**Background**

We are a start-up that surveys wetlands, canals and flood banks. Crews now wade or use a boat, and neither copes with mud, reeds and open water on one run. We need an amphibious tracked robot platform, radio-controlled and battery-driven, that carries instruments across all three. The first units must reach survey crews this season. After that we expect 50 a year.

**Goals**

- Carry 25 kg on top, on a plate with four M6 screws, 160 mm apart across and 100 mm along. Give it 12 V, 2 A and CAN.
- Drive at 3.5 km/h or more, for 3 hours on a charge, at a mean draw of 450 W on level ground. Our chargers are 48 V.
- Climb and descend a 20 degree bank with the payload.
- Float, move and steer on calm water with the payload. Unladen, recover from a 30 degree heel.
- Keep mean ground pressure below 6 kPa over the tracks' outline, laden.
- Clear 180 mm under the belly.
- Carry a 150 mm survey antenna (5/8-11 thread, TNC socket).

**Constraints**

- At most 1,300 mm long and 900 mm wide over the tracks, to pass gates and fit a van.
- At most 130 kg without payload. One sling lifts it, laden, from a bridge or boat.
- The hull that houses the electrics meets IP67. Water, mud and grit reach everything else.
- An emergency stop must work without software.
- A crew can repair a damaged track surface in the field with hand tools.
- This is a mid-priced professional machine: cost matters, but early delivery and easy repair come first.
- The maker is a small special-vehicle firm with machining, sheet-metal, welding, printing and electronics benches. Regional suppliers cast, forge, mould, extrude, form, heat-treat and coat.

## Design

**What mud, water and banks ask for**

I design to 100 kg. My estimates for the groups add up to nearer 116 kg, so the loads below use 116 kg plus 25 kg of payload: 141 × 9.81 = 1,383 N.

- Bank: 1,383 × sin 20° = 473 N, or 237 N a track.
- Turning on the spot, with an assumed friction of 0.7 and 666 mm of ground contact: 0.7 × 1,383 × 0.666 / 4 = 161 N m. Over 572 mm between tracks that is 282 N a track. Turning, not climbing, sets the continuous load.
- Floating: at least 141 litres.

**Where the buoyancy sits**

| Choice | Taken | Alternative | Why it loses |
|---|---|---|---|
| Buoyancy | Narrow hull plus foam paddles | Hull alone, between equally wide tracks | At the size limits it is 420 mm wide and 1.3 m long. Its waterplane stiffness is 1.3 × 0.42³ / 12 = 0.008 m⁴; the upper paddles alone give about 0.02 |
| Thrust afloat | The same paddles | Two propellers | Two more drives and shaft seals, and reeds wrap round them |
| Motors | Lengthwise in the hull, right-angle gearboxes | In line with the sprockets | Two 176 mm motors need 352 mm. The tub is 280 mm inside; even a 420 mm hull leaves no room for two gearboxes |
| Wheels | Sprung arms with rockers | Wheels fixed to a beam | A log would lift the whole track, and no spring would keep the belt taut |

Each paddle is 230 wide, 120 tall and 26 mm thick at its foot, about 0.6 litre. The 116 paddles give some 70 litres and the hull about 85, before belts and wheels are counted.

The belly stands 212 mm up. The battery lies far forward, against the weight of the drives at the stern.

**Driving a track from a dry hull**

Each 2.4 N m, 3,000 rpm motor drives a 15:1 worm gearbox. At 78% efficiency that is 2.4 × 15 × 0.78 = 28 N m at 200 rpm. Ten teeth at 36 mm pitch give a 57.3 mm pitch radius:

- Rated pull is 28 / 0.0573 = 489 N a track, against 282 N for turning.
- Speed is 200 × 0.36 = 72 m/min, or 4.3 km/h.
- The motor's 3.2 N m spring-applied brake gives 48 N m at the sprocket before friction.

Peak torque of 60 N m pulls 1,047 N at the track's middle, 104.5 mm outside the outer bearing. The two 6205 bearings are 43 mm apart, so the outer one takes 1,047 × 147.5 / 43 = 3.6 kN, about half its static rating. Bending in the 25 mm shaft there is 1,047 × 104.5 / 1,534 = 71 MPa. Fatigue at the sharp shoulder beside that bearing, with torsion added, has yet to be calculated.

Two lip seals run on a hardened 32 mm land with grease between them. An O-ring seals the housing in a pad welded into the hull. Gearbox and housing have separate screws, so worn seals come out without disturbing the gearbox.

**Keeping the belt on over logs**

Each track has four trailing arms, and each arm carries a rocker with two axles of twin wheels. The middle arms lift 39 mm and the end ones 29 mm. The end arms stop sooner so that they give the belt less slack.

The end bogies also bear belt tension, so their springs are 33 N/mm against 7 N/mm. At the bump stop, 800 N in 4 mm wire gives 8 × 800 × 20 / (π × 4³) = 637 MPa, or about 830 MPa with the curvature factor of 1.31. That calls for shot-peened chrome-silicon wire.

A jack screw moves the idler 15 mm each way. Horns on the belt run between the twin wheels, and polyethylene rails carry the upper run.

**A process for each count**

Fifty machines need 5,800 paddles but only 50 hulls.

| Pieces | Material | Process and what it asks |
|---|---|---|
| Hull, lid, deck | Aluminium 5052-H32, 2 and 3 mm; frames 6, hatch flange 8 | Laser-cut, folded and TIG-welded; open bends |
| Drive pads, standoff bosses | 6061-T6 | Turned, welded in, then machined so that weld distortion is cut away |
| Arms; hubs and housings | 6061-T6 | Milled; turned |
| Beam plates; rockers, cheeks | 6061-T6 | Laser-cut; pivot holes of beam plates and rockers reamed |
| Drive shafts, rocker and stop pins | Stainless 420 | Turned; shaft land hardened and ground |
| Wheel axles, arm pins | Stainless 316 | Turned |
| Toothed wheels, 400 a year | Acetal | Milled from sheet, without a mould |
| Road wheels, 1,600 a year | PBT-GF30 with EPDM tyres | Injection-moulded, tyre cured on |
| Root strips; paddles | PA6-GF30; polyurethane foam | Moulded with draft; foamed round the strip |
| Nose bezel and riser, front covers | PA12 | Powder-printed, no tooling |
| Rear cover | ASA | Vacuum-formed with sloping sides |

Belts, motors, gearboxes, dampers, battery, driver, antennas and lamps are bought.

**Power, stop and leads**

The 48 V, 30 Ah lithium iron phosphate battery feeds a fuse, isolator, contactor and two-channel driver. One contact of the stop button drops the contactor, which also releases the brakes to close. The other opens the driver's safe torque off. Neither needs software.

The motors stay in the hull, so no motor lead crosses a moving joint. Leads to the deck pass sealed sockets in the lid, with service loops that let lid and deck be lifted before unplugging.

**Loads on top without bending the covers**

The payload screws into four inserts. These stand on pillars and posts down to the lid, so the formed cover is only clamped under their flanges and isn't bent. Two lifting eyes stand 340 mm apart, one ahead of the load and one behind it. The front one alone would be some 200 mm ahead of the laden centre of mass, and the machine would hang stern-low and swing as it lifts off. Each eye has a yoke held by six M5 screws through the lid into the hatch flange. Even if one yoke took the whole weight, that is 1,383 / 6 = 231 N each on average.

**Assembly and field repair**

1. Weld the hull, machine pads and bosses, leak-test and coat.
2. Fit gear motors, bearing housings, battery and electronics tray.
3. Bolt on the side frames, then fit the sprockets.
4. Lay each belt round open, pin its lacing and tension it.
5. Screw on the paddles, close the lid, and fit deck and covers.

A paddle comes off with two M5 screws, reached through holes in its outer edge.

**Check against the brief**

| Target | Verdict |
|---|---|
| 25 kg on four M6, 160 × 100; 12 V, 2 A, CAN | Screws and supply met as drawn; the 3 mm lid under the posts must be checked for jolts |
| 3.5 km/h | Met: 4.3 km/h at rated motor speed |
| 3 hours at 450 W, 48 V | To be tested: 1,440 / 450 = 3.2 h leaves little reserve. A pack that has lost 7% misses, so it must be larger. Do the buyer's chargers suit lithium iron phosphate? That is still to be asked |
| 20° bank, laden | Torque met: 237 × 0.0573 = 13.6 N m of 28. Tipping backwards on the climb isn't worked out yet. Safe descent missed: I estimate a tipping limit near 25°, where the stern lifts going down. Tracks locked by the emergency stop grip at up to 0.7, above tan 25° = 0.47, so a stop on the way down can pitch it over. Before release the front bogies must move far enough forward that it slides before it tips, and the idlers with them, on a longer belt; how far, and how long a belt, has still to be worked out |
| Float and steer laden | Buoyancy met: 70 + 85 litres and about 8 in the belts make 163, against 141; stability, thrust and steering to be tested |
| Recover from 30° unladen | To be tested; estimate a little under 45° |
| Ground pressure under 6 kPa | Met: 1,383 / (2 × 0.230 × 0.666) = 4.5 kPa over the outline; higher on firm ground, where only paddle edges bear |
| 180 mm clearance | Met standing on firm ground: 212 mm, about 206 laden. With the end arms at their bump stops it is 183, less what rubber and foam give, to be measured. Where the 124 mm paddles sink in fully, 88 is left; if the buyer needs 180 there, the belly must rise |
| Survey antenna | Met: 5/8-11 screw, 13 mm into the antenna, and a TNC lead |
| 1,300 × 900 mm | Met as drawn: about 1,180 × 802 with the idler fully forward. Moving the idlers for the bank must fit in the 120 mm left, still to be checked |
| 130 kg | Met on estimate, near 116; to be weighed |
| One sling | To be tested: the two eyes are rated 0.8 t each. I put the centre of mass some 30 mm behind the point midway between them, so the machine should hang nearly level. It is to come with one two-leg sling, not in the model yet, whose 340 mm spreader bar keeps the 700 mm legs upright, clear of a load that fits the 277 mm between the eyes' rings |
| IP67 hull | To be tested |
| Stop without software | To be tested: both contacts act by wiring, through tracks on the control board |
| Field repair | Met for paddles: two M5 screws each. A torn belt needs a spare, changed at its lacing pin; to be tried with hand tools |
| Cost | Not costed |
| First units this season | Not shown: suppliers must give lead times for belts and moulds |

The model doesn't have the change for the bank yet: it still has the front bogies and idlers in their original positions, and the shorter belts.

These weak spots remain, and the first three are open:

- The narrow hull lets the upper paddles dip about 26 mm empty and 70 mm laden, where they push backwards. If the thrust left is too small, the upper run needs a shroud.
- With 25 kg on top it may capsize at about 19°, so that load is for calm water. Unless the buyer agrees to 19°, it needs side floats. The inserts stay near midships because a load further aft would sink the stern.
- At peak torque ahead the belt goes briefly slack. Its tension or the driver's torque limit must be set so that it can't jump teeth.
- Folded, the whip antenna reaches well past the stern, so it is unscrewed for transport.

design.py (build123d, millimetres) builds the pieces and their assembly, and ends with product, the parts list, where each made piece names the folder of its shop programs. Its other words: bodies: what moves as one, the first standing still; joins: how the copies of a body hold; joints: a tree, each at 0 in the pose drawn; stops: copies that meet at the end of a range; loops: pins that close a linkage; couples: gears, screws, belts and cables; rolls: how it runs on the floor; springs: their two ends; cables: drawn only; order: each copy with the way it comes from, and how far; show: about six seconds of the product at work; along: threaded on before the wire is fixed; carries: the load of its use; yearly: how many are made in a year; spec: the ratings, loads, sizes and flows of such a product; drives: what moves each axis; tools: tool points with their payload. Part 1 of 4:

FILE: design.py
"""Amphibious tracked robot platform. x points to the robot's left, y to the stern, z up."""

from functools import cache
from math import asin, atan2, cos, degrees, dist, hypot, pi, radians, sin, tan

from build123d import *


SIDES = (1, -1)  # left, right

# Tracks. Sizes named _X are measured from the track's middle, unless they place the track or belong to the hull.
TRACK_X = 286
PADDLES, TEETH, PITCH = 58, 10, 36
PADDLE_W, PADDLE_H, PADDLE_T, PADDLE_DRAFT = 230, 120, 26, 1
CROWN, CROWN_FLAT = 10, 90
PADDLE_SCREW_X, PADDLE_HOLE = 14, 10
STRIP_L, STRIP_W, STRIP_T, BLADE_T, BLADE_H, TOWER_D = 180, 24, 4, 3, 40, 14
GUSSET_X, GUSSET_T, GUSSET_W, WINDOW_X, WINDOW_Z, WINDOW_D = (PADDLE_SCREW_X, 43, 65), 2.4, 19, (32, 54, 76), 26, 16
BELT_W, BELT_T, SEAT_W, SEAT_H, LACING_D, LACING_AT = 156, 10, 22, 1, 3, 46.5  # the lacing lies that many pitches from the first paddle
LUG_X, LUG_W, LUG_R, LUG_RISE, LUG_PLAY = 71, 14, 7.5, 1, 2
HORN_W, HORN_H = 44, 17
SPROCKET_Y, AXLE_Z, FIRST_PADDLE = 408, 306, 4
PITCH_R = TEETH * PITCH / (2 * pi)
TOOTH_R, TOOTH_W, TOOTH_BORE, TOOTH_PCD, TOOTH_SCREWS = PITCH_R - BELT_T / 2, 20, 38, 54, 5
WEB_T, WELL_D, GUIDE_T = 12, 70, 4  # a toothed wheel's web, the well outside it, and the flange that guides the lugs
HUB_D, HUB_X, CAP_D, CAP_H = 65, LUG_X - LUG_W / 2 - LUG_PLAY - GUIDE_T, 68, 7
WAIST_D, HUB_FLANGE = 42, 10

# Bogies
BOGIE_Y = [-251 + 192 * k for k in range(4)]
WHEEL_D, RIM_D, WHEEL_W, WHEEL_X, WHEEL_Y, SPOKES = 80, 66, 20, 25, 45, 8
WHEEL_Z = PADDLE_H + STRIP_T + BELT_T + WHEEL_D / 2
TUBE_SEAT, TUBE_X, TUBE_LIP, CLIP_GROOVE = 32, WHEEL_X + WHEEL_W, 4, (30.3, 1.6)  # DIN 471 groove
TYRE_KEY, WHEEL_FLOAT = (69, 3), 0.1  # the rim's rib, and a wheel set's end play each way
PIN_D, AXLE_D, PIN_X, PLAY = 12, 14, 50, 0.05
ROCKER_T, ROCKER_R, ROCKER_RISE = 6, 11, 30
STOP_R, FORK_PLAY, ROCKER_RANGE = 18, 0.3, (-23, 11)
PIVOT_Z = WHEEL_Z + ROCKER_RISE
ARM_Y, ARM_RISE, ARM_W, ARM_EYE, ARM_DEPTH = -92, 44, 25.6, 11, 14
ARM_SWING, END_SWING = 23, 17  # the end bogies stop sooner, so that they give the belt little slack
ARM_Z = PIVOT_Z + ARM_RISE
BUSH_D, BUSH_L, SPIGOT_D = 14, 10, 10
STRUT_Y, STRUT_Z, STRUT_X, STRUT_D, STRUT_SEAT, DAMPER_L = -40, 305, 38, 23.6, 17, 56
STRUT_L, STRUT_LEAN = hypot(STRUT_Y, STRUT_Z - PIVOT_Z), degrees(atan2(-STRUT_Y, STRUT_Z - PIVOT_Z))
ARM_L, ARM_DROP = hypot(ARM_Y, ARM_RISE), atan2(ARM_RISE, -ARM_Y)
SPRING_D, SPRING_WIRE, SPRING_COILS, SPRING_FREE, SPRING_L = 23, 2.8, 11, 86, STRUT_L - 2 * STRUT_SEAT  # 7 N/mm
END_SPRING_D, END_SPRING_WIRE, END_SPRING_COILS, END_SPRING_FREE = 24, 4, 9.75, 77  # 33 N/mm, and 800 N at the bump stop
ROD_FLOOR, ROD_THREAD = 10, 21  # where a rod end's thread starts and ends, from its eye
CHEEK_T, CHEEK_TIP = 3, 5
RAIL_L, RAIL_W, RAIL_H, RAIL_T, RAIL_MITRE, RAIL_WEAR = 664, 24, 38, 6, 30, 5
RAIL_Y, RAIL_Z = sum(BOGIE_Y) / len(BOGIE_Y) + STRUT_Y, AXLE_Z + TOOTH_R  # the middle of its sliding face
RAIL_SCREWS = [(y + STRUT_Y - RAIL_Y, RAIL_WEAR + CHEEK_TIP) for y in BOGIE_Y]  # along the rail, and down from that face
STRIP_PITCH, STRIP_DOWN = 32, 30
STRIP_SLOT = 7.4, 4.6
STRIP_SCREWS = [(k * STRIP_PITCH, STRIP_DOWN) for k in range(-10, 11) if k * STRIP_PITCH not in [y for y, _ in RAIL_SCREWS]]

# Side frames
BEAM_X, BEAM_T, BEAM_Z, BEAM_H, BEAM_END = 14, 6, 287, 30, 340
BEAM_FACE = BEAM_X + BEAM_T
SLOT_Y, SLOT_W, SLOT_H = (42, 70, 98), 9, 13
STANDOFF_Y, STANDOFF_D = [*(y + 14 for y in BOGIE_Y[:3]), BOGIE_Y[3] - 70], 28
TENSION_RANGE = (-15, 15)  # at -12 the end bogies hold the belt at about 350 N, and its slack side keeps 120 N at rated torque
PILOT, PILOT_L, NECK_D, NECK_W, LOCK_IN = 10, 13, 7.5, 5.4, 6  # the jack screw's pilot
IDLER_AXLE, IDLER_SEAT, IDLER_SHOULDER = 25, 20, 27
SLIDE_NOSE, SLIDE_TAIL, SLIDE_H, BLOCK_FRONT, JACK_HEX, JACK_L = 20, 26, 36, 26, 7, 72
JACK_Y = BOGIE_Y[0] + STRUT_Y - BLOCK_FRONT
SPANNER_ROOM = 24, 36

# Hull. Its sheet pieces share one origin, on the floor under the robot's middle.
SHEET, SHEET_R, THIN, THIN_R = 3, 4, 2, 2.5
TUB_X, BELLY_Z, STEP_Z, BOW_Y, STERN_Y = 143, 212, 364, -403, 474
BODY_X, BODY_Z, NOSE_Y, CHIN_Z = 163, 518, -475, (372, 407)
LAMP_X, LAMP_Z, LAMP_D = 129, 471, 40
FRAME_T, FRAME_WEB, FRAME_Z = 6, 28, 237
BOSS_D, BOSS_L, BOSS_RECESS, BOSS_SPIGOT, BOSS_TAP = 40, 35, 4, 20, 20
FLANGE_W, FLANGE_T, GASKET_T, SQUEEZE, LIMITER_D = 22, 8, 5, 1.5, 8
LID_Z = BODY_Z + GASKET_T - SQUEEZE
LID_TOP = LID_Z + SHEET
SCREW_X, SCREW_Y = BODY_X - SHEET - FLANGE_W / 2, (NOSE_Y + SHEET + FLANGE_W / 2, STERN_Y - SHEET - FLANGE_W / 2)
LID_SCREWS = [(s * SCREW_X, SCREW_Y[0] + k * (SCREW_Y[1] - SCREW_Y[0]) / 9) for s in SIDES for k in range(10)] + [(s * SCREW_X / 3, y) for s in SIDES for y in SCREW_Y]
COAX_SOCKETS = {"camera": (40, -410), "dish": (30, 390), "whip": (-34, 390)}  # in the lid
LEAD_SOCKETS = {"light bar": (-40, -410), "stop": (-118, 40)}  # in the lid, each with a coding of its own
LID_SOCKETS = {**COAX_SOCKETS, **LEAD_SOCKETS}
TNC, M12 = (11.11, 25.4 / 28), (12, 1)  # the couplings' threads
STUB_L, PLUG_D, PLUG_L, PLUG_HOLE, SOCKET_FLANGE, SOCKET_DEPTH = 11, 15, 28, 18, 3, 12
STERN_FITTINGS = {"payload": (0, 484, 16), "isolator": (108, 484, 20), "socket": (-58, 484, 20), "vent": (54, 484, 12), "outlet": (-112, 484, 20)}  # x, z, thread
DRAIN_Z, DRAIN_D, PANEL_GASKET = 233, 22, 1.2

# Deck and covers
SKIRT, CREASE, SHOULDER = (165, 525), (175, 565), (157, 619)  # x, z
DECK_Z, DECK_END, SKIRT_END = SHOULDER[1], 468, 131
QUARTER_Z, QUARTER_KNEE, QUARTER_WINDOW = 452, 475, (372, 446, 492, 555)
BEZEL_L, BEZEL_BACK, BEZEL_FRONT = 35, ((165, 510), (176, 562), (156, 616)), ((151, 527), (157, 559), (148, 591))
LENS = ((146, 532), (151, 559), (143, 586))
BAR_LEAD_Z, CAMERA_Z, CAMERA_DEPTH = 571, 601, 14  # the drive camera looks out of the middle vent
VENTS, VENT_PITCH, VENT_W, VENT_L = 9, 31, 14, 24
BEZEL_SCREWS, BAR_SCREWS = [(s * x, z) for s in SIDES for x, z in ((158, 560), (46.5, 598))], [(s * 100, 559) for s in SIDES]
POST_X, POST_D, POST_Y = 80, 16, (-388, -300, -125, -79, 21, 271)
POSTS = [(s * POST_X, y) for y in POST_Y for s in SIDES]
DECK_POSTS, PAYLOAD_POSTS, PAYLOAD_POST_D, INSERT_L = POSTS[:6], POSTS[6:], 20, 16
INSERTS, STERN_POSTS = PAYLOAD_POSTS[:4], PAYLOAD_POSTS[4:]  # a load is bolted to four M6 threads, 160 apart across and 100 along; the stern pair only holds the cover
RISER_X, RISER_Y, RISER_Z = 113, (-425, -351), 643
FRONT_PLAN, FRONT_Z, TOP_Z = ((112, -350), (169, -245), (169, -100)), 655, 666
REAR_PLAN, REAR_Z, WING_Z, WING_BEVEL, COVER_WALL = ((169, -99), (169, 330), (56, 428)), 622, 638, 30, 2.5
REAR_WALL, REAR_ROOF = 3, 3.2  # what forming leaves of a 4 sheet
PILLAR_L = TOP_Z - REAR_ROOF - DECK_Z
EYE_Y, EYE_Z, EYE_POST = -170, 674, 36
EYES_Y = (EYE_Y, -EYE_Y)  # ahead of the load and behind it, with the centre of mass between them
YOKE_SCREWS = [(x, y) for x, y in LID_SCREWS if min(abs(y - eye) for eye in EYES_Y) < 130]  # on each side three for the front yoke, then three for the rear one
YOKES_Y, YOKE_Z, YOKE_FOOT, EYE_SPIGOT = (YOKE_SCREWS[1][1], YOKE_SCREWS[4][1]), LID_TOP + 1, (12, 228, 25), 25
LID_BEAM = 2 * SCREW_X - YOKE_FOOT[0], 50, YOKE_FOOT[2]
DISH_Y, DISH_D, PEDESTAL_D, PEDESTAL_H, PEDESTAL_PCD = 348, 150, 76, 29, 50
DISH_LEAD, DISH_SCREW_SEAT = (0, DISH_Y - PEDESTAL_PCD / 2), 17
WHIP_AT, WHIP_Z, MOUNT_SCREWS, HINGE_Z, HINGE_X = (124, 426), (694, 794, 1310), (-18, -34), 661, -12
HINGE_STOP_R, HINGE_STOP_D = 8, 4
STOP_AT = (-WHIP_AT[0], WHIP_AT[1])  # the stop button, on the deck's other corner
CONTROLLER_AT, CONTROLLER_TURN, CONTROLLER_SIZE = (-30, 3), 42, (196, 40, 180)
STICK_X, STICK_Z = 55, 140

# Drives, as distances from the hull's middle
PAD_X, PAD_D, PAD_FLANGE, PILOT_D, DRIVE_PCD, PAD_TAP, DOUBLER_X = (110, 150), 100, 108, 70, 85, 18, 113
GEARBOX_W, GEARBOX_L, GEARBOX_H, HOLLOW_L, GEARBOX_TAP, WORM_RISE, MOTOR_FACE, RATIO = 87, 120, 144, 92, 12, 50, 80, 15
GEARBOX_X = PAD_X[0] - GEARBOX_W / 2
MOTOR_W, MOTOR_L, MOTOR_PCD, MOTOR_SHAFT = 80, 176, 90, 19
MOTOR_SOCKETS = {"phases": (-18, -18), "encoder": (18, -18), "brake": (0, 16)}
HOUSING_X, HOUSING_D, HOUSING_FLANGE, HEAD_ROOM = (125, 214.5), WELL_D - 2, 10, 14.5
O_RING_X, O_RING_FLOOR, O_RING_W, O_RING_CORD = 141, 66, 3.3, 2.5
BEARING_X, SEAL_X, SEAL_D, SEAL_W, SEAL_LAND, LEAD_IN = (131, 174), (191, 203), (45, 47), 7, 32, (29, 4)
NIPPLE = Rot(0, 0, 135) * Location((0, HOUSING_D / 2, (SEAL_X[0] + SEAL_W + SEAL_X[1]) / 2), (-90, 0, 0))
SHAFT_D, SHAFT_X, KEY_W, KEY_H, KEY_L, KEY_SINK, KEY_X = 25, (25, 300), 8, 7, 56, 4, (66, 254)
SPROCKET_X, KEYED_L = TRACK_X - HUB_X - WEB_T, 72
BEARINGS = {6001: (12, 17.1, 28, 8), 6004: (20, 27, 42, 12), 6205: (25, 33.6, 52, 15)}  # bore, inner ring, outside, width
BEARING_GAP = BEARING_X[1] - BEARING_X[0] - BEARINGS[6205][3]
GRIP, SHAFT_GRIP, SLIP = 0.02, 0.01, 0.02  # the ring that turns is tight, outer or inner; the one that stands is a slip fit

# Electrics
BATTERY_SIZE, STRAP_W, STRAP_X, STRAP_Y, PAD_T, END_PAD = (200, 380, 160), 80, 123, -185, 3, (180, 6, 16)
TRAY_HALF = BATTERY_SIZE[1] / 2 + SHEET + SHEET_R
BATTERY_Y = BOW_Y + SHEET + TRAY_HALF  # right forward, to trim the drives afloat
FLOOR_Z = FRAME_Z + SHEET
BATTERY_TOP = FLOOR_Z + BATTERY_SIZE[2]
STRAP_SCREWS = [(s * STRAP_X, STRAP_Y + t * 24) for s in SIDES for t in SIDES]
PUMP_AT, PUMP_D, PROBE_AT, BARB_D, HOSE_D = (0, 96), 56, (66, 124), 13, 17
RESISTOR_AT, RESISTOR_SIZE, RESISTOR_REACH = (0, 165), (136, 40, 20), 76
BUFFERS, BUFFER_H = [(s * 123, y) for s in SIDES for y in (175, 280, 385)], 40
TRAY_X, TRAY_Y, TRAY_Z = 134, (110, 400), STEP_Z + SHEET + BUFFER_H
TRAY_TOP = TRAY_Z + SHEET
UNITS = {  # place, case, screw holes, terminals and sockets
    "driver": ((0, 340), (190, 100, 42), [(s * 102, t * 35) for s in SIDES for t in SIDES],
               {"plus": (40, -30), "minus": (16, -30), "return": (-2, -30), "can": (-20, -30), "enable": (-38, -30), "brake supply": (58, -30), "resistor": (76, -30),
                **{(lead, s): (s * GEARBOX_X + x, 25) for lead, (x, _) in MOTOR_SOCKETS.items() for s in SIDES}}),
    "contactor": ((72, 240), (46, 56, 42), [(s * 30, 0) for s in SIDES], {"in": (11, 16), "out": (-11, 16), "tap": (11, -2), "auxiliary": (-11, -2), "coil": (0, -18)}),
    "fuse": ((80, 160), (28, 70, 26), [(s * 21, 0) for s in SIDES], {"in": (0, -22), "out": (0, 22)}),
    "converter": ((5, 245), (50, 60, 30), [(0, t * 37) for t in SIDES], {"plus": (16, -7), "minus": (-7, 16), "out": (-8, -16)}),
    "radio": ((-70, 250), (60, 40, 18), [(s * 37, 0) for s in SIDES], {"antenna": (18, 6), "data": (0, -8), "video": (-18, 6), "drive video": (0, 10)}),
    "receiver": ((30, 152), (36, 56, 18), [(0, t * 35) for t in SIDES], {"antenna": (0, 14), "data": (0, -14)}),
}
PORT_D, PORT_H = 12, 8
BOARD_AT, BOARD_SIZE, BOARD_H = (-52, 158), (110, 84, 1.6), 10
BOARD_HOLES = [(s * (BOARD_SIZE[0] / 2 - 5), t * (BOARD_SIZE[1] / 2 - 5)) for s in (-1, 0, 1) for t in SIDES]
SOCKETS = {"coil": (38, 35), "supply": (24, 35), "stop": (11, 35), "can": (-14, 35), "radio": (-33, 35), "enable": (-3, 25), "payload": (-38, 8),
           "receiver": (34, -35), "probe": (14, -35), "pump": (-12, -35), "lamps": (-25, -35), "light bar": (-38, -35)}
CLIP_Y, CLIP_Z = (-300, -140, 20), 452

# Metric threads: pitch and clearance hole
THREAD = {3: (0.5, 3.4), 4: (0.7, 4.5), 5: (0.8, 5.5), 6: (1, 6.6), 8: (1.25, 9), 10: (1.5, 11), 12: (1.75, 13.5), 16: (2, 17.5)}
ON_FLOOR = (Align.CENTER, Align.CENTER, Align.MIN)
HANGING = (Align.CENTER, Align.CENTER, Align.MAX)


def belt_wheels(idler_y):
    """The four wheels that the belt's middle line wraps, from the idler on: centre, radius, the angles from upright at which it comes and leaves, and the straight that follows."""
    road_r = (WHEEL_D + BELT_T) / 2
    wheels = [((idler_y, AXLE_Z), PITCH_R), ((BOGIE_Y[0] - WHEEL_Y, WHEEL_Z), road_r), ((BOGIE_Y[-1] + WHEEL_Y, WHEEL_Z), road_r), ((SPROCKET_Y, AXLE_Z), PITCH_R)]
    wraps, comes = [], 0
    for (a, r), (b, next_r) in zip(wheels, wheels[1:] + wheels[:1]):
        slant = asin((r - next_r) / dist(a, b))
        leaves = comes + (atan2(a[1] - b[1], a[0] - b[0]) + slant - comes) % (2 * pi)
        wraps.append((a, r, comes, leaves, dist(a, b) * cos(slant)))
        comes = leaves
    return wraps


def tight_idler():
    """Where the idler stands when the belt is tight."""
    y = BOW_Y
    for _ in range(12):
        y += (sum(r * (b - a) + run for _, r, a, b, run in belt_wheels(y)) - PADDLES * PITCH) / 1.6
    return y


IDLER_Y = tight_idler()


def on_belt(length):
    """y, z and the angle from upright of the belt's middle line, that far round from the idler's top."""
    for (y, z), r, comes, leaves, run in belt_wheels(IDLER_Y):
        angle, past = min(comes + length / r, leaves), max(length - r * (leaves - comes), 0)
        if past <= run:
            return y - r * sin(angle) - past * cos(angle), z + r * cos(angle) - past * sin(angle), degrees(angle)
        length = past - run


STATIONS = [on_belt(FIRST_PADDLE + k * PITCH) for k in range(PADDLES)]
LACING = on_belt(FIRST_PADDLE + LACING_AT * PITCH)[:2]
IDLER_PHASE, SPROCKET_PHASE = STATIONS[1][2], min(STATIONS, key=lambda spot: abs(spot[2] - 300))[2]


# Sketches and cutters that the pieces share
def across(y):
    """The upright plane across the hull at y; it faces the bow."""
    return Plane.XZ.offset(-y)


def both_sides(half):
    """A closed outline from its left half."""
    return [*half, *[(-x, y) for x, y in reversed(half)]]


def outline(plane, corners):
    with BuildSketch(plane) as sketch:
        Polygon(*corners, align=None)
    return sketch.sketch


def profile(*corners):
    """Half section of a round piece about Z: corners as (diameter, z), or (diameter, z, chamfer)."""
    with BuildSketch(Plane.XZ) as half:
        Polygon(*[(d / 2, z) for d, z, *_ in corners], align=None)
        for d, z, edge in (c for c in corners if len(c) == 3):
            chamfer(half.vertices().sort_by_distance((d / 2, z, 0))[0], edge)
    return half.sketch


def inside_of(line, wall):
    """The line that runs one wall to the left of the given one."""
    points = [Vector(p) for p in line]
    normals = [(b - a).normalized().rotate(Axis.Z, 90) for a, b in zip(points, points[1:])]
    moved = [p + (m + n) * (wall / (1 + m.dot(n))) for p, m, n in zip(points, normals[:1] + normals, normals + normals[-1:])]
    return [(p.X, p.Y) for p in moved]


def bent(plane, line, wall, radius):
    """Section of a bent sheet: the metal lies to the left of the line, and each bend has that inside radius."""
    other = inside_of(line, wall)
    with BuildSketch(plane) as section:
        Polygon(*line, *other[::-1], align=None)
        for before, corner, after, twin in zip(line, line[1:], line[2:], other[1:]):
            turns_left = (Vector(corner) - Vector(before)).cross(Vector(after) - Vector(corner)).Z > 0
            for point, is_outer in ((corner, turns_left), (twin, not turns_left)):
                fillet(section.vertices().sort_by_distance(point)[0], radius + wall * is_outer)
    return section.sketch


def tapped(d, depth):
    """A blind tapped hole down from z = 0, drilled three pitches deeper."""
    pitch = THREAD[d][0]
    core, floor = round(d - pitch + 0.01, 1), -depth - 3 * pitch
    with BuildPart() as hole:
        revolve(profile((0, 0), (d, 0), (d, -depth), (core, -depth), (core, floor), (0, floor - core / 2 / tan(radians(59)))))
    return hole.part


def ring(bore, outside, length, edge=0):
    with BuildPart() as part:
        Cylinder(outside / 2, length, align=ON_FLOOR)
        Hole(bore / 2)
        if edge:
            chamfer(part.edges().filter_by(GeomType.CIRCLE), edge)
    return part.part


def bolt_circle(pcd, count, start=0):
    return [(pcd / 2 * cos(radians(start + 360 * k / count)), pcd / 2 * sin(radians(start + 360 * k / count))) for k in range(count)]


# Tracks
def screw_wells():
    """The two holes from a paddle's edge down to its root strip."""
    with BuildPart() as wells:
        with Locations(*[(s * PADDLE_SCREW_X, 0, STRIP_T) for s in SIDES]):
            Cone(PADDLE_HOLE / 2 - 0.4, PADDLE_HOLE / 2 + 0.7, PADDLE_H, align=ON_FLOOR)
    return wells.part


def blade_windows():
    with BuildSketch(Plane.XZ) as windows:
        with Locations(*[(s * x, WINDOW_Z) for x in WINDOW_X for s in SIDES]):
            Circle(WINDOW_D / 2)
    return windows.sketch


@cache
def make_root_strip():
    """The foam locks through the windows of its blade; gussets and the screws' towers carry the paddle's push down to the belt."""
    with BuildPart() as strip:
        with BuildSketch(Plane.XY.offset(STRIP_T)):
            with Locations(*[(s * x, 0) for x in GUSSET_X for s in SIDES]):
                Rectangle(GUSSET_T, STRIP_W)
        extrude(amount=BLADE_H, taper=0.5)
        extrude(outline(Plane.YZ, both_sides([(GUSSET_W / 2, STRIP_T), (0.5, STRIP_T + BLADE_H - 2)])), STRIP_L, both=True, mode=Mode.INTERSECT)
        with BuildSketch(Plane.XY.offset(STRIP_T)):
            SlotOverall(STRIP_L - 4, BLADE_T)
        extrude(amount=BLADE_H, taper=0.5)
        with Locations(*[(s * PADDLE_SCREW_X, 0, STRIP_T) for s in SIDES]):
            Cone(TOWER_D / 2, TOWER_D / 2 - 0.4, BLADE_H, align=ON_FLOOR)
        with BuildSketch():
            RectangleRounded(STRIP_L, STRIP_W, 3)
        extrude(amount=STRIP_T, taper=1)
        chamfer(strip.faces().filter_by(Plane.XY).group_by(Axis.Z)[1].sort_by(SortBy.AREA)[-1].inner_wires()[0].edges(), 0.6)
        extrude(blade_windows(), BLADE_T, both=True, mode=Mode.SUBTRACT)
        add(screw_wells(), mode=Mode.SUBTRACT)
        with GridLocations(2 * PADDLE_SCREW_X, 0, 2, 1):
            Hole(THREAD[5][1] / 2)
    return strip.part


def paddle_body():
    """The float's outside; z = 0 is the belt's outer face."""
    top, lean = STRIP_T + PADDLE_H, PADDLE_H * tan(radians(PADDLE_DRAFT))
    with BuildPart() as paddle:
        extrude(outline(Plane.XZ, both_sides([(PADDLE_W / 2, STRIP_T), (PADDLE_W / 2 - lean, top - CROWN), (CROWN_FLAT / 2, top)])), PADDLE_T, both=True)
        extrude(outline(Plane.YZ, both_sides([(PADDLE_T / 2, STRIP_T), (PADDLE_T / 2 - lean, top)])), PADDLE_W, both=True, mode=Mode.INTERSECT)
        fillet(paddle.edges().filter_by(lambda e: e.center().Z > STRIP_T + 1 and not (e.center().Z > top - 1 and abs(e.center().Y) < 1)), 3)
        add(screw_wells(), mode=Mode.SUBTRACT)
    return paddle.part


def make_paddle():
    """Skinned closed-cell polyurethane, foamed to size round its root strip. The screws go down the two holes in its edge."""
    with BuildPart() as paddle:
        add(paddle_body())
        add(make_root_strip(), mode=Mode.SUBTRACT)
    return paddle.part


def belt_loop(grown):
    with BuildSketch(Plane.YZ) as loop:
        with BuildLine():
            wraps = [[(y - (r + grown) * sin(t), z + (r + grown) * cos(t)) for t in (a, (a + b) / 2, b)] for (y, z), r, a, b, _ in belt_wheels(IDLER_Y)]
            for wrap, following in zip(wraps, wraps[1:] + wraps[:1]):
                ThreePointArc(*wrap)
                Line(wrap[2], following[0])
        make_face()
    return loop.sketch


def drive_lug():
    """Its bevelled inner end leads the belt onto the toothed wheels' flanges."""
    inner, outer = LUG_X - LUG_W / 2, LUG_X + LUG_W / 2
    with BuildPart() as lug:
        revolve(profile((0, inner), (2 * LUG_R, inner, 2), (2 * LUG_R, outer), (0, outer)))
    return lug.part


def make_track_belt():
    """Rubber belt with two rows of drive lugs, a flat seat for each paddle, and guide horns that hold the threaded cross plates under the cords."""
    spots = [Location((y, z), angle) for y, z, angle in STATIONS]
    with BuildPart() as belt:
        with Locations(*[Location((0, y, z), (angle, 0, 0)) * Location((0, 0, -BELT_T / 2 - LUG_RISE), (0, 90 * s, 0)) for y, z, angle in STATIONS for s in SIDES]):
            add(drive_lug())
        with BuildSketch(Plane.YZ):
            with Locations(*spots):
                Polygon(*both_sides([(4, -BELT_T / 2 - HORN_H), (8, -1)]), align=None)
        extrude(amount=HORN_W / 2, both=True)
        with BuildSketch(Plane.YZ):
            with Locations(*spots):
                Rectangle(SEAT_W, BELT_T / 2, align=(Align.CENTER, Align.MIN))
        extrude(amount=BELT_W / 2, both=True)
        extrude(belt_loop(BELT_T / 2 - SEAT_H) - belt_loop(-BELT_T / 2), BELT_W / 2, both=True)
        with Locations(*[Location((s * PADDLE_SCREW_X, y, z), (angle, 0, 0)) for y, z, angle in STATIONS for s in SIDES]):
            Cylinder(2.5, 18, mode=Mode.SUBTRACT)
        with Locations(Plane.YZ), Locations(LACING):
            Hole(LACING_D / 2 - 0.05)
    return belt.part


def make_toothed_wheel():
    """Two make a sprocket, and two an idler. The pockets are open outward, to shed mud; the flange behind them stands between the rows of lugs."""
    with BuildPart() as wheel:
        with BuildSketch(Plane.XY.offset(GUIDE_T)) as teeth:
            Circle(TOOTH_R)
            with PolarLocations(TOOTH_R - LUG_RISE, TEETH):
                Circle(LUG_R + 0.5, mode=Mode.SUBTRACT)
            fillet(teeth.vertices().filter_by(lambda v: abs(hypot(v.X, v.Y) - TOOTH_R) < 0.01), 3)
        extrude(amount=TOOTH_W - GUIDE_T)
        Cylinder(TOOTH_R, GUIDE_T, align=ON_FLOOR)
        with Locations((0, 0, TOOTH_W)):
            CounterBoreHole(TOOTH_BORE / 2, WELL_D / 2, TOOTH_W - WEB_T)
        with Locations((0, 0, WEB_T)), Locations(*bolt_circle(TOOTH_PCD, TOOTH_SCREWS)):
            CounterSinkHole(THREAD[5][1] / 2, 5.6, counter_sink_angle=90)
    return wheel.part


def make_sprocket_hub():
    """At full bump the last road wheels rise towards its waist."""
    length, spigot, back = 2 * (HUB_X + WEB_T), TOOTH_BORE - 0.1, WEB_T + HUB_FLANGE
    with BuildPart() as hub:
        revolve(profile((SHAFT_D, 0, 0.5), (spigot, 0, 0.5), (spigot, WEB_T), (HUB_D, WEB_T, 0.5), (HUB_D, back), (WAIST_D, back), (WAIST_D, length - back), (HUB_D, length - back),
                        (HUB_D, length - WEB_T, 0.5), (spigot, length - WEB_T), (spigot, length, 0.5), (33, length, 0.5), (33, KEYED_L), (SHAFT_D, KEYED_L)))
        Box(SHAFT_D / 2 + 3.3, KEY_W, KEYED_L, align=(Align.MIN, Align.CENTER, Align.MIN), mode=Mode.SUBTRACT)  # DIN 6885 keyway
        with Locations(Location((0, 0, length - WEB_T)), Location((0, 0, WEB_T), (180, 0, 0))), Locations(*bolt_circle(TOOTH_PCD, TOOTH_SCREWS)):
            Hole(2.5, HUB_FLANGE)
    return hub.part


def make_hub_cap():
    with BuildPart() as cap:
        revolve(profile((9, -4), (32.9, -4, 0.5), (32.9, 0), (CAP_D, 0), (CAP_D, 2), (44, CAP_H - 1.5), (24, CAP_H), (18, CAP_H), (9, CAP_H - 4.5)))
    return cap.part


def make_idler_hub():
    """z is measured from the track's middle."""
    seat, width = BEARINGS[6004][2] - GRIP, BEARINGS[6004][3]
    mouth, floor, end, spigot = BEAM_FACE + 2, IDLER_SHOULDER + 2 * width, HUB_X + WEB_T, TOOTH_BORE - 0.1
    with BuildPart() as hub:
        revolve(profile((seat, mouth, 0.5), (HUB_D, mouth, 0.5), (HUB_D, HUB_X, 0.5), (spigot, HUB_X), (spigot, end, 0.5), (32, end, 0.5), (32, floor + 1), (36, floor + 1), (36, floor), (seat, floor)))
        with Locations((0, 0, IDLER_SHOULDER)):
            Cylinder(44.5 / 2, 2, align=HANGING, mode=Mode.SUBTRACT)  # DIN 472 groove
        with Locations((0, 0, HUB_X)), Locations(*bolt_circle(TOOTH_PCD, TOOTH_SCREWS)):
            add(tapped(5, 10), mode=Mode.SUBTRACT)
    return hub.part


def make_idler_axle():
    end = IDLER_SHOULDER + 2 * BEARINGS[6004][3] - 0.3
    body = IDLER_AXLE + 0.07
    with BuildPart() as axle:
        revolve(profile((0, 0), (body, 0), (body, IDLER_SHOULDER, 0.5), (IDLER_SEAT - SLIP, IDLER_SHOULDER), (IDLER_SEAT - SLIP, end, 0.5), (0, end)))
        with Locations((0, 0, end)):
            add(tapped(8, 16), mode=Mode.SUBTRACT)
        mirror(about=Plane.XY)
        Cylinder(4.5, 2 * body, rotation=(90, 0, 0), mode=Mode.SUBTRACT)  # the jack screw passes through
    return axle.part


def make_tension_slide():
    with BuildPart() as slide:
        with BuildSketch(Plane.YZ):
            with Locations(((SLIDE_TAIL - SLIDE_NOSE) / 2, 0)):
                RectangleRounded(SLIDE_NOSE + SLIDE_TAIL, SLIDE_H, 4)
            Circle(IDLER_AXLE / 2, mode=Mode.SUBTRACT)
        extrude(amount=BEAM_X - 0.2, both=True)
        Cylinder(4, SLIDE_TAIL, rotation=(-90, 0, 0), align=ON_FLOOR, mode=Mode.SUBTRACT)
        Cylinder(4.5, SLIDE_NOSE, rotation=(90, 0, 0), align=ON_FLOOR, mode=Mode.SUBTRACT)
    return slide.part


def make_jack_screw():
    """Its hexagon bears on the thrust block. Its pilot turns in the block, where the lock screw's tip keeps it in and clamps it by the neck."""
    d, (near, far) = PILOT - 0.1, (-LOCK_IN + s * NECK_W / 2 for s in SIDES)
    with BuildPart() as screw:
        revolve(profile((0, -PILOT_L), (d, -PILOT_L, 0.5), (d, far), (NECK_D, far), (NECK_D, near), (d, near), (d, 0), (8, 0), (8, JACK_HEX + JACK_L, 0.8), (0, JACK_HEX + JACK_L)))
        with BuildSketch():
            RegularPolygon(13 / 2, 6, major_radius=False)
        extrude(amount=JACK_HEX)
    return screw.part


def make_thrust_block():
    """Stands in place of the first strut bolt's spacer. It is tapped right through, so that it serves both tracks."""
    with BuildPart() as block:
        with BuildSketch(Plane.YZ):
            with Locations(((9 - BLOCK_FRONT) / 2, 0)):
                RectangleRounded(BLOCK_FRONT + 9, 22, 3)
            Circle(4.1, mode=Mode.SUBTRACT)
            with Locations((LOCK_IN - BLOCK_FRONT, AXLE_Z - STRUT_Z)):
                Circle(2.5, mode=Mode.SUBTRACT)
        extrude(amount=BEAM_X, both=True)
        with Locations(across(-BLOCK_FRONT)), Locations((0, AXLE_Z - STRUT_Z)):
            Hole(PILOT / 2, PILOT_L + 1)
            with Locations((0, 0, -PILOT_L - 1)):
                Cone(0, PILOT / 2, PILOT / 2 / tan(radians(59)), align=HANGING, mode=Mode.SUBTRACT)
    return block.part


# Side frames and bogies
def make_beam_plate():
    bolts = [(y + STRUT_Y, STRUT_Z) for y in BOGIE_Y]
    pivots = [(y + ARM_Y, ARM_Z) for y in BOGIE_Y]
    flank, gusset = radians(18), BEAM_Z - BEAM_H / 2 - ARM_Z + 2
    ahead, astern = (IDLER_Y + end for end in TENSION_RANGE)
    slot_y, travel = (ahead + astern) / 2, astern - ahead
    with BuildPart() as plate:
        with BuildSketch(Plane.YZ) as shape:
            with Locations(((IDLER_Y + BEAM_END) / 2, BEAM_Z)):
                RectangleRounded(BEAM_END - IDLER_Y, BEAM_H, 6)
            with Locations((slot_y + 3, AXLE_Z)):
                RectangleRounded(travel + 42, 48, 22)  # its nose stays clear of the belt's horns
            with Locations(*bolts):
                Circle(13)
            with Locations(*pivots):
                Circle(12)
                Polygon(*both_sides([(12 * cos(flank), -12 * sin(flank)), (12 / cos(flank) + gusset * tan(flank), gusset)]), align=None)
            Polygon(pivots[0], (STANDOFF_Y[0], BEAM_Z - BEAM_H / 2), (pivots[0][0], BEAM_Z), align=None)  # a knee carries idler and first arm past the spanner's notch
            with Locations((slot_y, AXLE_Z)):
                SlotCenterToCenter(travel - 0.3, IDLER_AXLE + 0.37, mode=Mode.SUBTRACT)
            with Locations((JACK_Y - 1, AXLE_Z)):
                RectangleRounded(*SPANNER_ROOM, 4, mode=Mode.SUBTRACT)  # room for the spanner and the lock screw
            with Locations(*[(y + step, BEAM_Z) for y in BOGIE_Y[:-1] for step in SLOT_Y]):
                RectangleRounded(SLOT_W, SLOT_H, 1.5, mode=Mode.SUBTRACT)
            for spots, d in ((bolts, 8.2), (pivots, SPIGOT_D), ([(y, BEAM_Z) for y in STANDOFF_Y], THREAD[10][1])):
                with Locations(*spots):
                    Circle(d / 2, mode=Mode.SUBTRACT)
        extrude(amount=BEAM_T / 2, both=True)
    return plate.part


def make_standoff():
    """Its spigot stands in the recess of the hull's boss."""
    bore, spigot, length = THREAD[10][1], STANDOFF_D - 0.1, TRACK_X - BEAM_FACE - (TUB_X + BOSS_L - BOSS_RECESS)
    with BuildPart() as standoff:
        revolve(profile((bore, 0, 0.5), (spigot, 0, 0.5), (spigot, BOSS_RECESS + 1), (30, BOSS_RECESS + 1), (30, length, 0.5), (bore, length, 0.5)))
    return standoff.part


def make_beam_spacer():
    return ring(10.5, 22, 2 * BEAM_X, 0.5)


def make_bolt_spacer():
    return ring(8.2, 16, 2 * BEAM_X, 0.5)


def make_strut_sleeve():
    """The strut's upper eye turns on it; the bolt clamps it between beam and cheek."""
    collar, length = STRUT_X - 12 - BEAM_FACE, PIN_X - BEAM_FACE
    with BuildPart() as sleeve:
        revolve(profile((8.2, 0), (18, 0, 0.5), (18, collar), (PIN_D - PLAY, collar), (PIN_D - PLAY, length, 0.3), (8.2, length)))
    return sleeve.part


def make_cheek():
    """The A-shaped plate outside each strut; its tip carries the rail, on a slot like those of the rail's strip."""
    rise = RAIL_Z - RAIL_WEAR - CHEEK_TIP - STRUT_Z
    with BuildPart() as cheek:
        with BuildSketch(Plane.YZ) as shape:
            Polygon(*both_sides([(15, -12), (14, 18), (6, rise + CHEEK_TIP)]), align=None)
            fillet(shape.vertices(), 5)
            with BuildSketch(mode=Mode.SUBTRACT) as window:
                Polygon(*both_sides([(8.5, 11), (3, rise - 9)]), align=None)
                fillet(window.vertices(), 2)
            Circle(4.1, mode=Mode.SUBTRACT)
            with Locations((0, rise)):
                SlotOverall(*STRIP_SLOT, mode=Mode.SUBTRACT)
        extrude(amount=CHEEK_T / 2, both=True)
    return cheek.part


def rail_side(top):
    """The rail's outline from that far under its sliding face, which lies on z = 0 and looks down."""
    return outline(Plane.YZ, both_sides([(RAIL_L / 2 - (RAIL_H - top) * tan(radians(RAIL_MITRE)), top), (RAIL_L / 2, RAIL_H)]))


def make_rail():
    """An angle on which the belt's upper run slides, with the horns between the two rails."""
    with BuildPart() as rail:
        extrude(rail_side(0), RAIL_W, dir=(1, 0, 0))
        with Locations((RAIL_T, 0, RAIL_T)):
            Box(RAIL_W, RAIL_L, RAIL_H, align=(Align.MIN, Align.CENTER, Align.MIN), mode=Mode.SUBTRACT)
        with Locations(Plane.YZ), Locations(*RAIL_SCREWS, *STRIP_SCREWS):
            Hole(1.6)
    return rail.part


def make_rail_strip():
    """Screwed along the rail's leg, it keeps the rail straight between the cheeks. Its slots let the rail grow with heat."""
    with BuildPart() as strip:
        extrude(rail_side(RAIL_WEAR), THIN, dir=(-1, 0, 0))
        with BuildSketch(Plane.YZ):
            with Locations(*RAIL_SCREWS, *STRIP_SCREWS):
                SlotOverall(*STRIP_SLOT)
        extrude(amount=-THIN, mode=Mode.SUBTRACT)
    return strip.part


def make_arm():
    """Lies along -y from the rocker's pivot. The stop pin swings in the fork under that pivot."""
    half = degrees(asin(PIN_D / 2 / STOP_R))
    first, last = (270 + degrees(ARM_DROP) + a for a in ROCKER_RANGE)
    middle, fork, spare = (first + last) / 2, last - first + 2 * half + 44, degrees(FORK_PLAY / STOP_R)
    with BuildPart() as arm:
        with BuildSketch(Plane.YZ) as shape:
            Rectangle(ARM_L, ARM_DEPTH, align=(Align.MAX, Align.CENTER))
            with Locations((0, 0), (-ARM_L, 0)):
                Circle(ARM_EYE)
            with BuildSketch() as sector:
                Circle(STOP_R + 3)
                Polygon((-3.5, 7), *[(60 * cos(radians(a)), 60 * sin(radians(a))) for a in (middle - fork / 2 - 25, middle, middle + fork / 2)], align=None, mode=Mode.INTERSECT)
            SlotArc(Edge.make_circle(STOP_R, start_angle=first + spare, end_angle=last - spare), PIN_D + 2 * FORK_PLAY, mode=Mode.SUBTRACT)
            fillet(shape.vertices().filter_by(lambda v: is_notch(shape.face(), v)), 6)
            with Locations((0, 0), (-ARM_L, 0)):
                Circle(BUSH_D / 2, mode=Mode.SUBTRACT)
        extrude(amount=ARM_W / 2, both=True)
        chamfer(arm.edges().filter_by(GeomType.CIRCLE).filter_by(lambda e: abs(e.radius - BUSH_D / 2) < 0.01), 0.4)
    return arm.part


def is_notch(face, corner):
    """True for an inside corner of a sketch."""
    return sum(face.is_inside((corner.X + x, corner.Y + y, 0)) for x, y in bolt_circle(0.2, 36, 1)) > 19


def make_arm_pin():
    end = BEAM_FACE - 0.3
    with BuildPart() as pin:
        revolve(profile((5, 0), (PIN_D - PLAY, 0), (PIN_D - PLAY, BEAM_X, 0.3), (SPIGOT_D - PLAY, BEAM_X), (SPIGOT_D - PLAY, end, 0.4), (6, end), (6, end - 14), (5, end - 14)))
        mirror(about=Plane.XY)
    return pin.part


def bogie_pin(end, *corners):
    """A pin whose half has those corners, and then a tapped spigot that stands in the rocker."""
    with BuildPart() as pin:
        revolve(profile((0, 0), *corners, (SPIGOT_D - PLAY, end, 0.4), (0, end)))
        with Locations((0, 0, end)):
            add(tapped(6, 14), mode=Mode.SUBTRACT)
        mirror(about=Plane.XY)
    return pin.part


def make_stop_pin():
    """Swings in the arm's fork; its necks pass between the tyres."""
    return bogie_pin(PIN_X + ROCKER_T, (PIN_D, 0), (PIN_D, WHEEL_X - 5), (SPIGOT_D - PLAY, WHEEL_X - 1))


def make_rocker_pin():
    return bogie_pin(PIN_X + ROCKER_T - 0.3, (PIN_D - PLAY, 0), (PIN_D - PLAY, PIN_X, 0.3), (SPIGOT_D - PLAY, PIN_X))


def make_wheel_axle():
    """The rockers are drawn up against its shoulders. The bearings slide on it between the spacers, so that nothing preloads them."""
    waist = TUBE_X - BEARINGS[6001][3] - 0.3
    return bogie_pin(PIN_X + ROCKER_T - 0.3, (AXLE_D, 0), (AXLE_D, waist, 0.3), (PIN_D - SLIP, waist), (PIN_D - SLIP, PIN_X, 0.3), (SPIGOT_D - PLAY, PIN_X))


def make_wheel_spacer():
    """Its flange closes the hub tube to a narrow gap; the room behind it is packed with grease."""
    bore, flange, length = PIN_D + 0.1, BEARINGS[6001][2] - 0.6, PIN_X - TUBE_X - WHEEL_FLOAT
    with BuildPart() as spacer:
        revolve(profile((bore, 0, 0.3), (17, 0), (17, 1), (flange, 1), (flange, length, 0.3), (bore, length, 0.3)))
    return spacer.part


def make_pivot_spacer():
    return ring(PIN_D + 0.1, 17, STRUT_X - 12 - BEAM_X, 0.3)


ROCKER_HOLES = [(-WHEEL_Y, 0), (WHEEL_Y, 0), (0, ROCKER_RISE), (0, ROCKER_RISE - STOP_R)]


def make_rocker():
    """The origin lies between the axles, on the inner face."""
    with BuildPart() as rocker:
        with BuildSketch() as shape:
            RectangleRounded(2 * (WHEEL_Y + ROCKER_R), 2 * ROCKER_R, 5)
            Polygon(*both_sides([(24, 0), (ROCKER_R * cos(radians(22)), ROCKER_RISE + ROCKER_R * sin(radians(22)))]), align=None)
            with Locations((0, ROCKER_RISE)):
                Circle(ROCKER_R)
            fillet(shape.vertices().filter_by(lambda v: is_notch(shape.face(), v) and v.Y < ROCKER_RISE), 6)
        extrude(amount=ROCKER_T)
        with Locations(*ROCKER_HOLES):
            Hole(SPIGOT_D / 2)
    return rocker.part


def make_hub_tube():
    """Carries both wheels of an axle on knurled seats, each between a shoulder and a circlip, with a bearing in each end."""
    seat, width, end = BEARINGS[6001][2] - GRIP, BEARINGS[6001][3], TUBE_X + TUBE_LIP
    with BuildPart() as tube:
        revolve(profile((25, 0), (35, 0), (35, WHEEL_X), (TUBE_SEAT + 0.08, WHEEL_X), (TUBE_SEAT + 0.08, end, 0.5), (seat, end, 0.5), (seat, TUBE_X - width), (25, TUBE_X - width)))
        with Locations((0, 0, TUBE_X)):
            add(ring(CLIP_GROOVE[0], 35, CLIP_GROOVE[1]), mode=Mode.SUBTRACT)
        mirror(about=Plane.XY)
    return tube.part


def rim_face():
    """Half of the rim's outside, with the rib that keys the tyre."""
    (d, width), lean = TYRE_KEY, WHEEL_W * tan(radians(1))
    return (d, 0), (d - 0.2, width / 2), (RIM_D, width / 2), (RIM_D - lean, WHEEL_W / 2)


def make_road_wheel():
    """z = 0 is the wheel's middle and the mould's parting."""
    half, hub, lean = WHEEL_W / 2, TUBE_SEAT + 7, WHEEL_W * tan(radians(1))
    with BuildPart() as wheel:
        with BuildSketch():
            with PolarLocations((hub + RIM_D - 7) / 4, SPOKES):
                Rectangle((RIM_D - hub) / 2, 3.4)
        extrude(amount=half - 2, taper=1)
        revolve(profile((TUBE_SEAT, 0), (hub, 0), (hub - lean, half), (TUBE_SEAT, half, 0.5)))
        revolve(profile((RIM_D - 7, 0), *rim_face(), (RIM_D - 7 + lean, half)))
        fillet(wheel.edges().filter_by(lambda e: abs((e % 0.5).Z) > 0.9 and abs(e.center().Y) > 0.1), 1.5)
        mirror(about=Plane.XY)
    return wheel.part


def make_tyre():
    half, lean = WHEEL_W / 2, WHEEL_W * tan(radians(1))
    with BuildPart() as tyre:
        revolve(profile((WHEEL_D, 0), (WHEEL_D - lean, half), *rim_face()[::-1]))
        fillet(tyre.edges().filter_by(GeomType.CIRCLE).group_by(Axis.Z)[-1].sort_by(SortBy.RADIUS)[-1], 2)
        mirror(about=Plane.XY)
    return tyre.part


def strut_eye():
    with BuildPart() as eye:
        Cylinder(10, STRUT_D, rotation=(0, 90, 0))
        Cylinder(PIN_D / 2, STRUT_D, rotation=(0, 90, 0), mode=Mode.SUBTRACT)
    return eye.part


def make_strut_body():
    """The origin is the upper eye."""
    with BuildPart() as body:
        add(strut_eye())
        revolve(profile((0, -8), (12, -8), (12, 4 - STRUT_SEAT), (STRUT_D, 4 - STRUT_SEAT, 1), (STRUT_D, -STRUT_SEAT), (15, -STRUT_SEAT), (15, -DAMPER_L, 1), (6.1, -DAMPER_L), (6.1, -12), (0, -12)))
    return body.part


def make_strut_rod():
    """z = 0 is the lower eye's middle."""
    with BuildPart() as rod:
        revolve(profile((0, ROD_FLOOR), (6, ROD_FLOOR, 0.5), (6, STRUT_L - DAMPER_L + 13), (0, STRUT_L - DAMPER_L + 13)))
    return rod.part


def make_rod_end(swing):
    """Screwed on behind the spring, with thread lock, until the rod bottoms in it. The bump stop on its spring seat ends the stroke when the arm has swung so far."""
    drop = ARM_DROP - radians(swing)
    bumper = dist((ARM_Y + ARM_L * cos(drop), ARM_Z - ARM_L * sin(drop)), (STRUT_Y, STRUT_Z)) - DAMPER_L
    with BuildPart() as end:
        add(strut_eye())
        revolve(profile((0, 8), (12, 8), (12, STRUT_SEAT - 4), (STRUT_D, STRUT_SEAT - 4, 1), (STRUT_D, STRUT_SEAT), (15, STRUT_SEAT), (15, bumper), (6, bumper), (6, ROD_FLOOR), (0, ROD_FLOOR)))
    return end.part


def make_strut_spring():
    return ring(SPRING_D - 2 * SPRING_WIRE, SPRING_D, SPRING_L)


def make_end_spring():
    """The first and last bogies of a track bear the belt's pull as well as weight. Shot-peened chrome-silicon wire, with ground ends."""
    return ring(END_SPRING_D - 2 * END_SPRING_WIRE, END_SPRING_D, SPRING_L)


def make_hull_tub():
    with BuildPart() as tub:
        extrude(bent(across(STERN_Y), [(-TUB_X, STEP_Z), (-TUB_X, BELLY_Z), (TUB_X, BELLY_Z), (TUB_X, STEP_Z)], SHEET, SHEET_R), STERN_Y - BOW_Y + 6)
        with Locations(Plane.YZ), Locations((SPROCKET_Y, AXLE_Z)):
            Hole(PAD_D / 2 + 0.15)
        with Locations(Plane.YZ), Locations(*[(y, BEAM_Z) for y in STANDOFF_Y]):
            Hole(BOSS_SPIGOT / 2 + 0.15)
    return tub.part


def make_left_side():
    """The upper body's wall, with a ledge that stands on the tub and ears for the buffers."""
    with BuildPart() as side:
        extrude(bent(across(STERN_Y), [(TUB_X - SHEET, STEP_Z), (BODY_X, STEP_Z), (BODY_X, BODY_Z)], SHEET, SHEET_R), STERN_Y - BOW_Y)
        extrude(outline(Plane.YZ.offset(BODY_X - SHEET), [(BOW_Y, CHIN_Z[0]), (BOW_Y, BODY_Z), (NOSE_Y, BODY_Z), (NOSE_Y, CHIN_Z[1])]), SHEET)
        with BuildSketch(Plane.XY.offset(STEP_Z)):
            for x, y in BUFFERS[:3]:
                with Locations((x, y)):
                    Circle(12)
                    Rectangle(TUB_X - x, 24, align=(Align.MIN, Align.CENTER))
                    Circle(8.7 / 2, mode=Mode.SUBTRACT)
        extrude(amount=SHEET)
    return side.part


def make_right_side():
    with BuildPart() as side:
        add(mirror(make_left_side(), Plane.YZ, mode=Mode.PRIVATE))
    return side.part


def hull_section(y, top):
    """The room inside tub and upper body, up to that height."""
    with BuildSketch(across(y)) as section:
        Polygon(*both_sides([(TUB_X - SHEET, BELLY_Z + SHEET), (TUB_X - SHEET, STEP_Z + SHEET), (BODY_X - SHEET, STEP_Z + SHEET), (BODY_X - SHEET, top)]), align=None)
        fillet(section.vertices().filter_by(lambda v: v.Y < STEP_Z or v.Y < top and abs(v.X) > TUB_X), SHEET_R)
    return section.sketch


def make_bow_plate():
    with BuildPart() as plate:
        extrude(hull_section(BOW_Y + SHEET, CHIN_Z[0] + 9), SHEET)
    return plate.part


def make_stern_plate():
    with BuildPart() as plate:
        extrude(hull_section(STERN_Y, BODY_Z), SHEET)
        for x, z, d in (*STERN_FITTINGS.values(), (0, DRAIN_Z, 18)):
            with Locations(across(STERN_Y)), Locations((x, z)):
                Hole(d / 2 + 0.15)
    return plate.part


CHIN_SLOPE = atan2(CHIN_Z[1] - CHIN_Z[0], BOW_Y - NOSE_Y)
CHIN = Plane(((0, (BOW_Y + NOSE_Y) / 2, sum(CHIN_Z) / 2)), (1, 0, 0), (0, -sin(CHIN_SLOPE), -cos(CHIN_SLOPE)))


def make_nose_plate():
    foot = SHEET * sin(CHIN_SLOPE)
    with BuildPart() as plate:
        extrude(bent(Plane.YZ, [(NOSE_Y, BODY_Z), (NOSE_Y, CHIN_Z[1]), (BOW_Y - foot, CHIN_Z[0] + foot * tan(CHIN_SLOPE))], SHEET, SHEET_R), BODY_X - SHEET, both=True)
        with Locations(CHIN, *[Location(across(NOSE_Y)) * Pos(s * LAMP_X, LAMP_Z) for s in SIDES]):
            Hole(8.15, 2 * SHEET)
    return plate.part


def make_hull_frame():
    """One stands behind each pair of bosses; bilge water passes at its corners and keel."""
    x, z = TUB_X - SHEET, BELLY_Z + SHEET
    with BuildPart() as frame:
        with BuildSketch(Plane.XZ) as shape:
            Polygon(*both_sides([(x - 8, z), (x, z + 8), (x, STEP_Z), (x - FRAME_WEB, STEP_Z), (x - FRAME_WEB, FRAME_Z)]), align=None)
            fillet(shape.vertices().filter_by(lambda v: abs(v.Y - FRAME_Z) < 0.01), 3)
            with Locations((0, z)):
                Circle(8, mode=Mode.SUBTRACT)
        extrude(amount=FRAME_T / 2, both=True)
    return frame.part

def make_drive_doubler():
    """A second wall from the last frame to the stern. It holds the drive pad's inner end, so that the belt's pull doesn't bend the skin; its corners let water out."""
    front, back, low, high = STANDOFF_Y[-1] + FRAME_T / 2, STERN_Y - SHEET, BELLY_Z + SHEET, STEP_Z + SHEET - 4
    with BuildPart() as doubler:
        with BuildSketch(Plane.YZ):
            Polygon((front, low + 10), (front + 10, low), (back - 10, low), (back, low + 10), (back, high), (SPROCKET_Y - PAD_D / 2, high), (front, BEAM_Z), align=None)
            with Locations((SPROCKET_Y, AXLE_Z)):
                Circle(PAD_D / 2 + 0.15, mode=Mode.SUBTRACT)
        extrude(amount=SHEET / 2, both=True)
    return doubler.part


def hatch_ring(plane, hole):
    length = STERN_Y - NOSE_Y - 2 * SHEET
    with BuildSketch(plane) as shape:
        with Locations((0, (NOSE_Y + STERN_Y) / 2)):
            Rectangle(2 * (BODY_X - SHEET), length)
            RectangleRounded(2 * (BODY_X - SHEET - FLANGE_W), length - 2 * FLANGE_W, 10, mode=Mode.SUBTRACT)
        with Locations(*LID_SCREWS):
            Circle(hole / 2, mode=Mode.SUBTRACT)
    return shape.sketch


def make_hatch_flange():
    with BuildPart() as flange:
        extrude(hatch_ring(Plane.XY, 5), FLANGE_T)
    return flange.part


def make_lid_gasket():
    """Closed-cell EPDM sponge. The spacers, which stick in its holes, set its squeeze at 30%."""
    with BuildPart() as gasket:
        extrude(hatch_ring(Plane.XY, LIMITER_D - 0.4), GASKET_T)
    return gasket.part


def pad_blank(stock):
    """The drive pad with that much left on its bore and its two faces."""
    length, wall, bore = PAD_X[1] - PAD_X[0] + stock, TUB_X - PAD_X[0], PILOT_D - 2 * stock
    with BuildPart() as blank:
        revolve(profile((bore, -stock, 0.5 + 2 * stock), (PAD_D, -stock, 1 + stock), (PAD_D, wall), (PAD_FLANGE, wall), (PAD_FLANGE, length, 0.5 + stock), (bore, length, 1.5 + 2 * stock)))
    return blank.part


def make_drive_pad():
    """Welded into tub and doubler, then bored and faced. Its one bore centres the gearbox from inside and the bearing housing from outside; each has its own screws."""
    with BuildPart() as pad:
        add(pad_blank(0))
        with Locations(*bolt_circle(DRIVE_PCD, 4, 45)):
            Hole(THREAD[8][1] / 2)
        with Locations((0, 0, PAD_X[1] - PAD_X[0])), Locations(*bolt_circle(DRIVE_PCD, 4)):
            add(tapped(8, PAD_TAP), mode=Mode.SUBTRACT)
    return pad.part


def boss_blank():
    with BuildPart() as blank:
        revolve(profile((0, 0.2 - SHEET), (BOSS_SPIGOT, 0.2 - SHEET, 0.5), (BOSS_SPIGOT, 0), (BOSS_D, 0, 0.5), (BOSS_D, BOSS_L, 0.5), (0, BOSS_L)))
    return blank.part


def make_standoff_boss():
    """Its spigot places it in the tub. Recess and thread are cut after welding, in one setting with the drive pad."""
    with BuildPart() as boss:
        add(boss_blank())
        with Locations((0, 0, BOSS_L)):
            Hole(STANDOFF_D / 2, BOSS_RECESS)
        with Locations((0, 0, BOSS_L - BOSS_RECESS)):
            add(tapped(10, BOSS_TAP), mode=Mode.SUBTRACT)
    return boss.part


def make_drain_boss():
    with BuildPart() as boss:
        revolve(profile((12, -6), (18, -6, 0.5), (18, 0), (DRAIN_D + 2, 0), (DRAIN_D + 2, 8, 0.5), (12, 8)))
    return boss.part


def make_battery_tray():
    with BuildPart() as tray:
        extrude(bent(Plane.YZ, [(-TRAY_HALF, 28), (-TRAY_HALF, 0), (TRAY_HALF, 0), (TRAY_HALF, 28)], SHEET, SHEET_R), BATTERY_SIZE[0] / 2 + 4, both=True)
        with BuildSketch():
            with Locations((0, STRAP_Y - BATTERY_Y)):
                RectangleRounded(2 * STRAP_X + 24, STRAP_W, 6)
            with Locations(*[(x, y - BATTERY_Y) for x, y in STRAP_SCREWS]):
                Circle(8.7 / 2, mode=Mode.SUBTRACT)
        extrude(amount=SHEET)
        with GridLocations(90, 120, 2, 3):
            Hole(25)
    return tray.part


def make_battery_strap():
    wall, top, foot = BATTERY_SIZE[0] / 2 + 1, BATTERY_SIZE[2] + PAD_T - 1, STRAP_X + 12
    with BuildPart() as strap:
        extrude(bent(Plane.XZ, both_sides([(-foot, 0), (-wall, 0), (-wall, top)]), THIN, THIN_R), STRAP_W / 2, both=True)
        with Locations(*[(x, y - STRAP_Y) for x, y in STRAP_SCREWS]):
            Hole(3.5)
    return strap.part


def make_battery_pad():
    with BuildPart() as pad:
        Box(BATTERY_SIZE[0] - 20, STRAP_W, PAD_T, align=ON_FLOOR)
    return pad.part


def make_battery_end_pad():
    with BuildPart() as pad:
        Box(*END_PAD, align=(Align.CENTER, Align.MAX, Align.MIN))
    return pad.part


SHELF_SCREWS = [(x + s * reach, y) for (x, y), reach in ((RESISTOR_AT, RESISTOR_REACH), (PUMP_AT, PUMP_D / 2 + 10), (PROBE_AT, 18)) for s in SIDES]


def make_pump_shelf():
    front, back = PUMP_AT[1] - PUMP_D / 2 - 10, RESISTOR_AT[1] + RESISTOR_SIZE[1] / 2
    with BuildPart() as shelf:
        with BuildSketch():
            with Locations((0, (front + back) / 2)):
                RectangleRounded(184, back - front, 6)
            for spots, d in (([PUMP_AT], PUMP_D + 1), ([PROBE_AT], 15), (SHELF_SCREWS, 5.4)):
                with Locations(*spots):
                    Circle(d / 2, mode=Mode.SUBTRACT)
        extrude(amount=SHEET)
    return shelf.part


TRAY_SCREWS = [(x + u, y + v) for (x, y), _, holes, _ in UNITS.values() for u, v in holes]
BOARD_SCREWS = [(BOARD_AT[0] + u, BOARD_AT[1] + v) for u, v in BOARD_HOLES]


def make_electronics_tray():
    with BuildPart() as tray:
        with BuildSketch():
            with Locations((0, sum(TRAY_Y) / 2)):
                RectangleRounded(2 * TRAY_X, TRAY_Y[1] - TRAY_Y[0], 8)
            for spots, d in ((BUFFERS, THREAD[6][1]), (TRAY_SCREWS, 5.4), (BOARD_SCREWS, 4.2)):
                with Locations(*spots):
                    Circle(d / 2, mode=Mode.SUBTRACT)
        extrude(amount=SHEET)
    return tray.part


def make_control_board():
    with BuildPart() as board:
        with BuildSketch():
            RectangleRounded(*BOARD_SIZE[:2], 3)
            with Locations(*BOARD_HOLES):
                Circle(1.6, mode=Mode.SUBTRACT)
        extrude(amount=BOARD_SIZE[2])
    return board.part
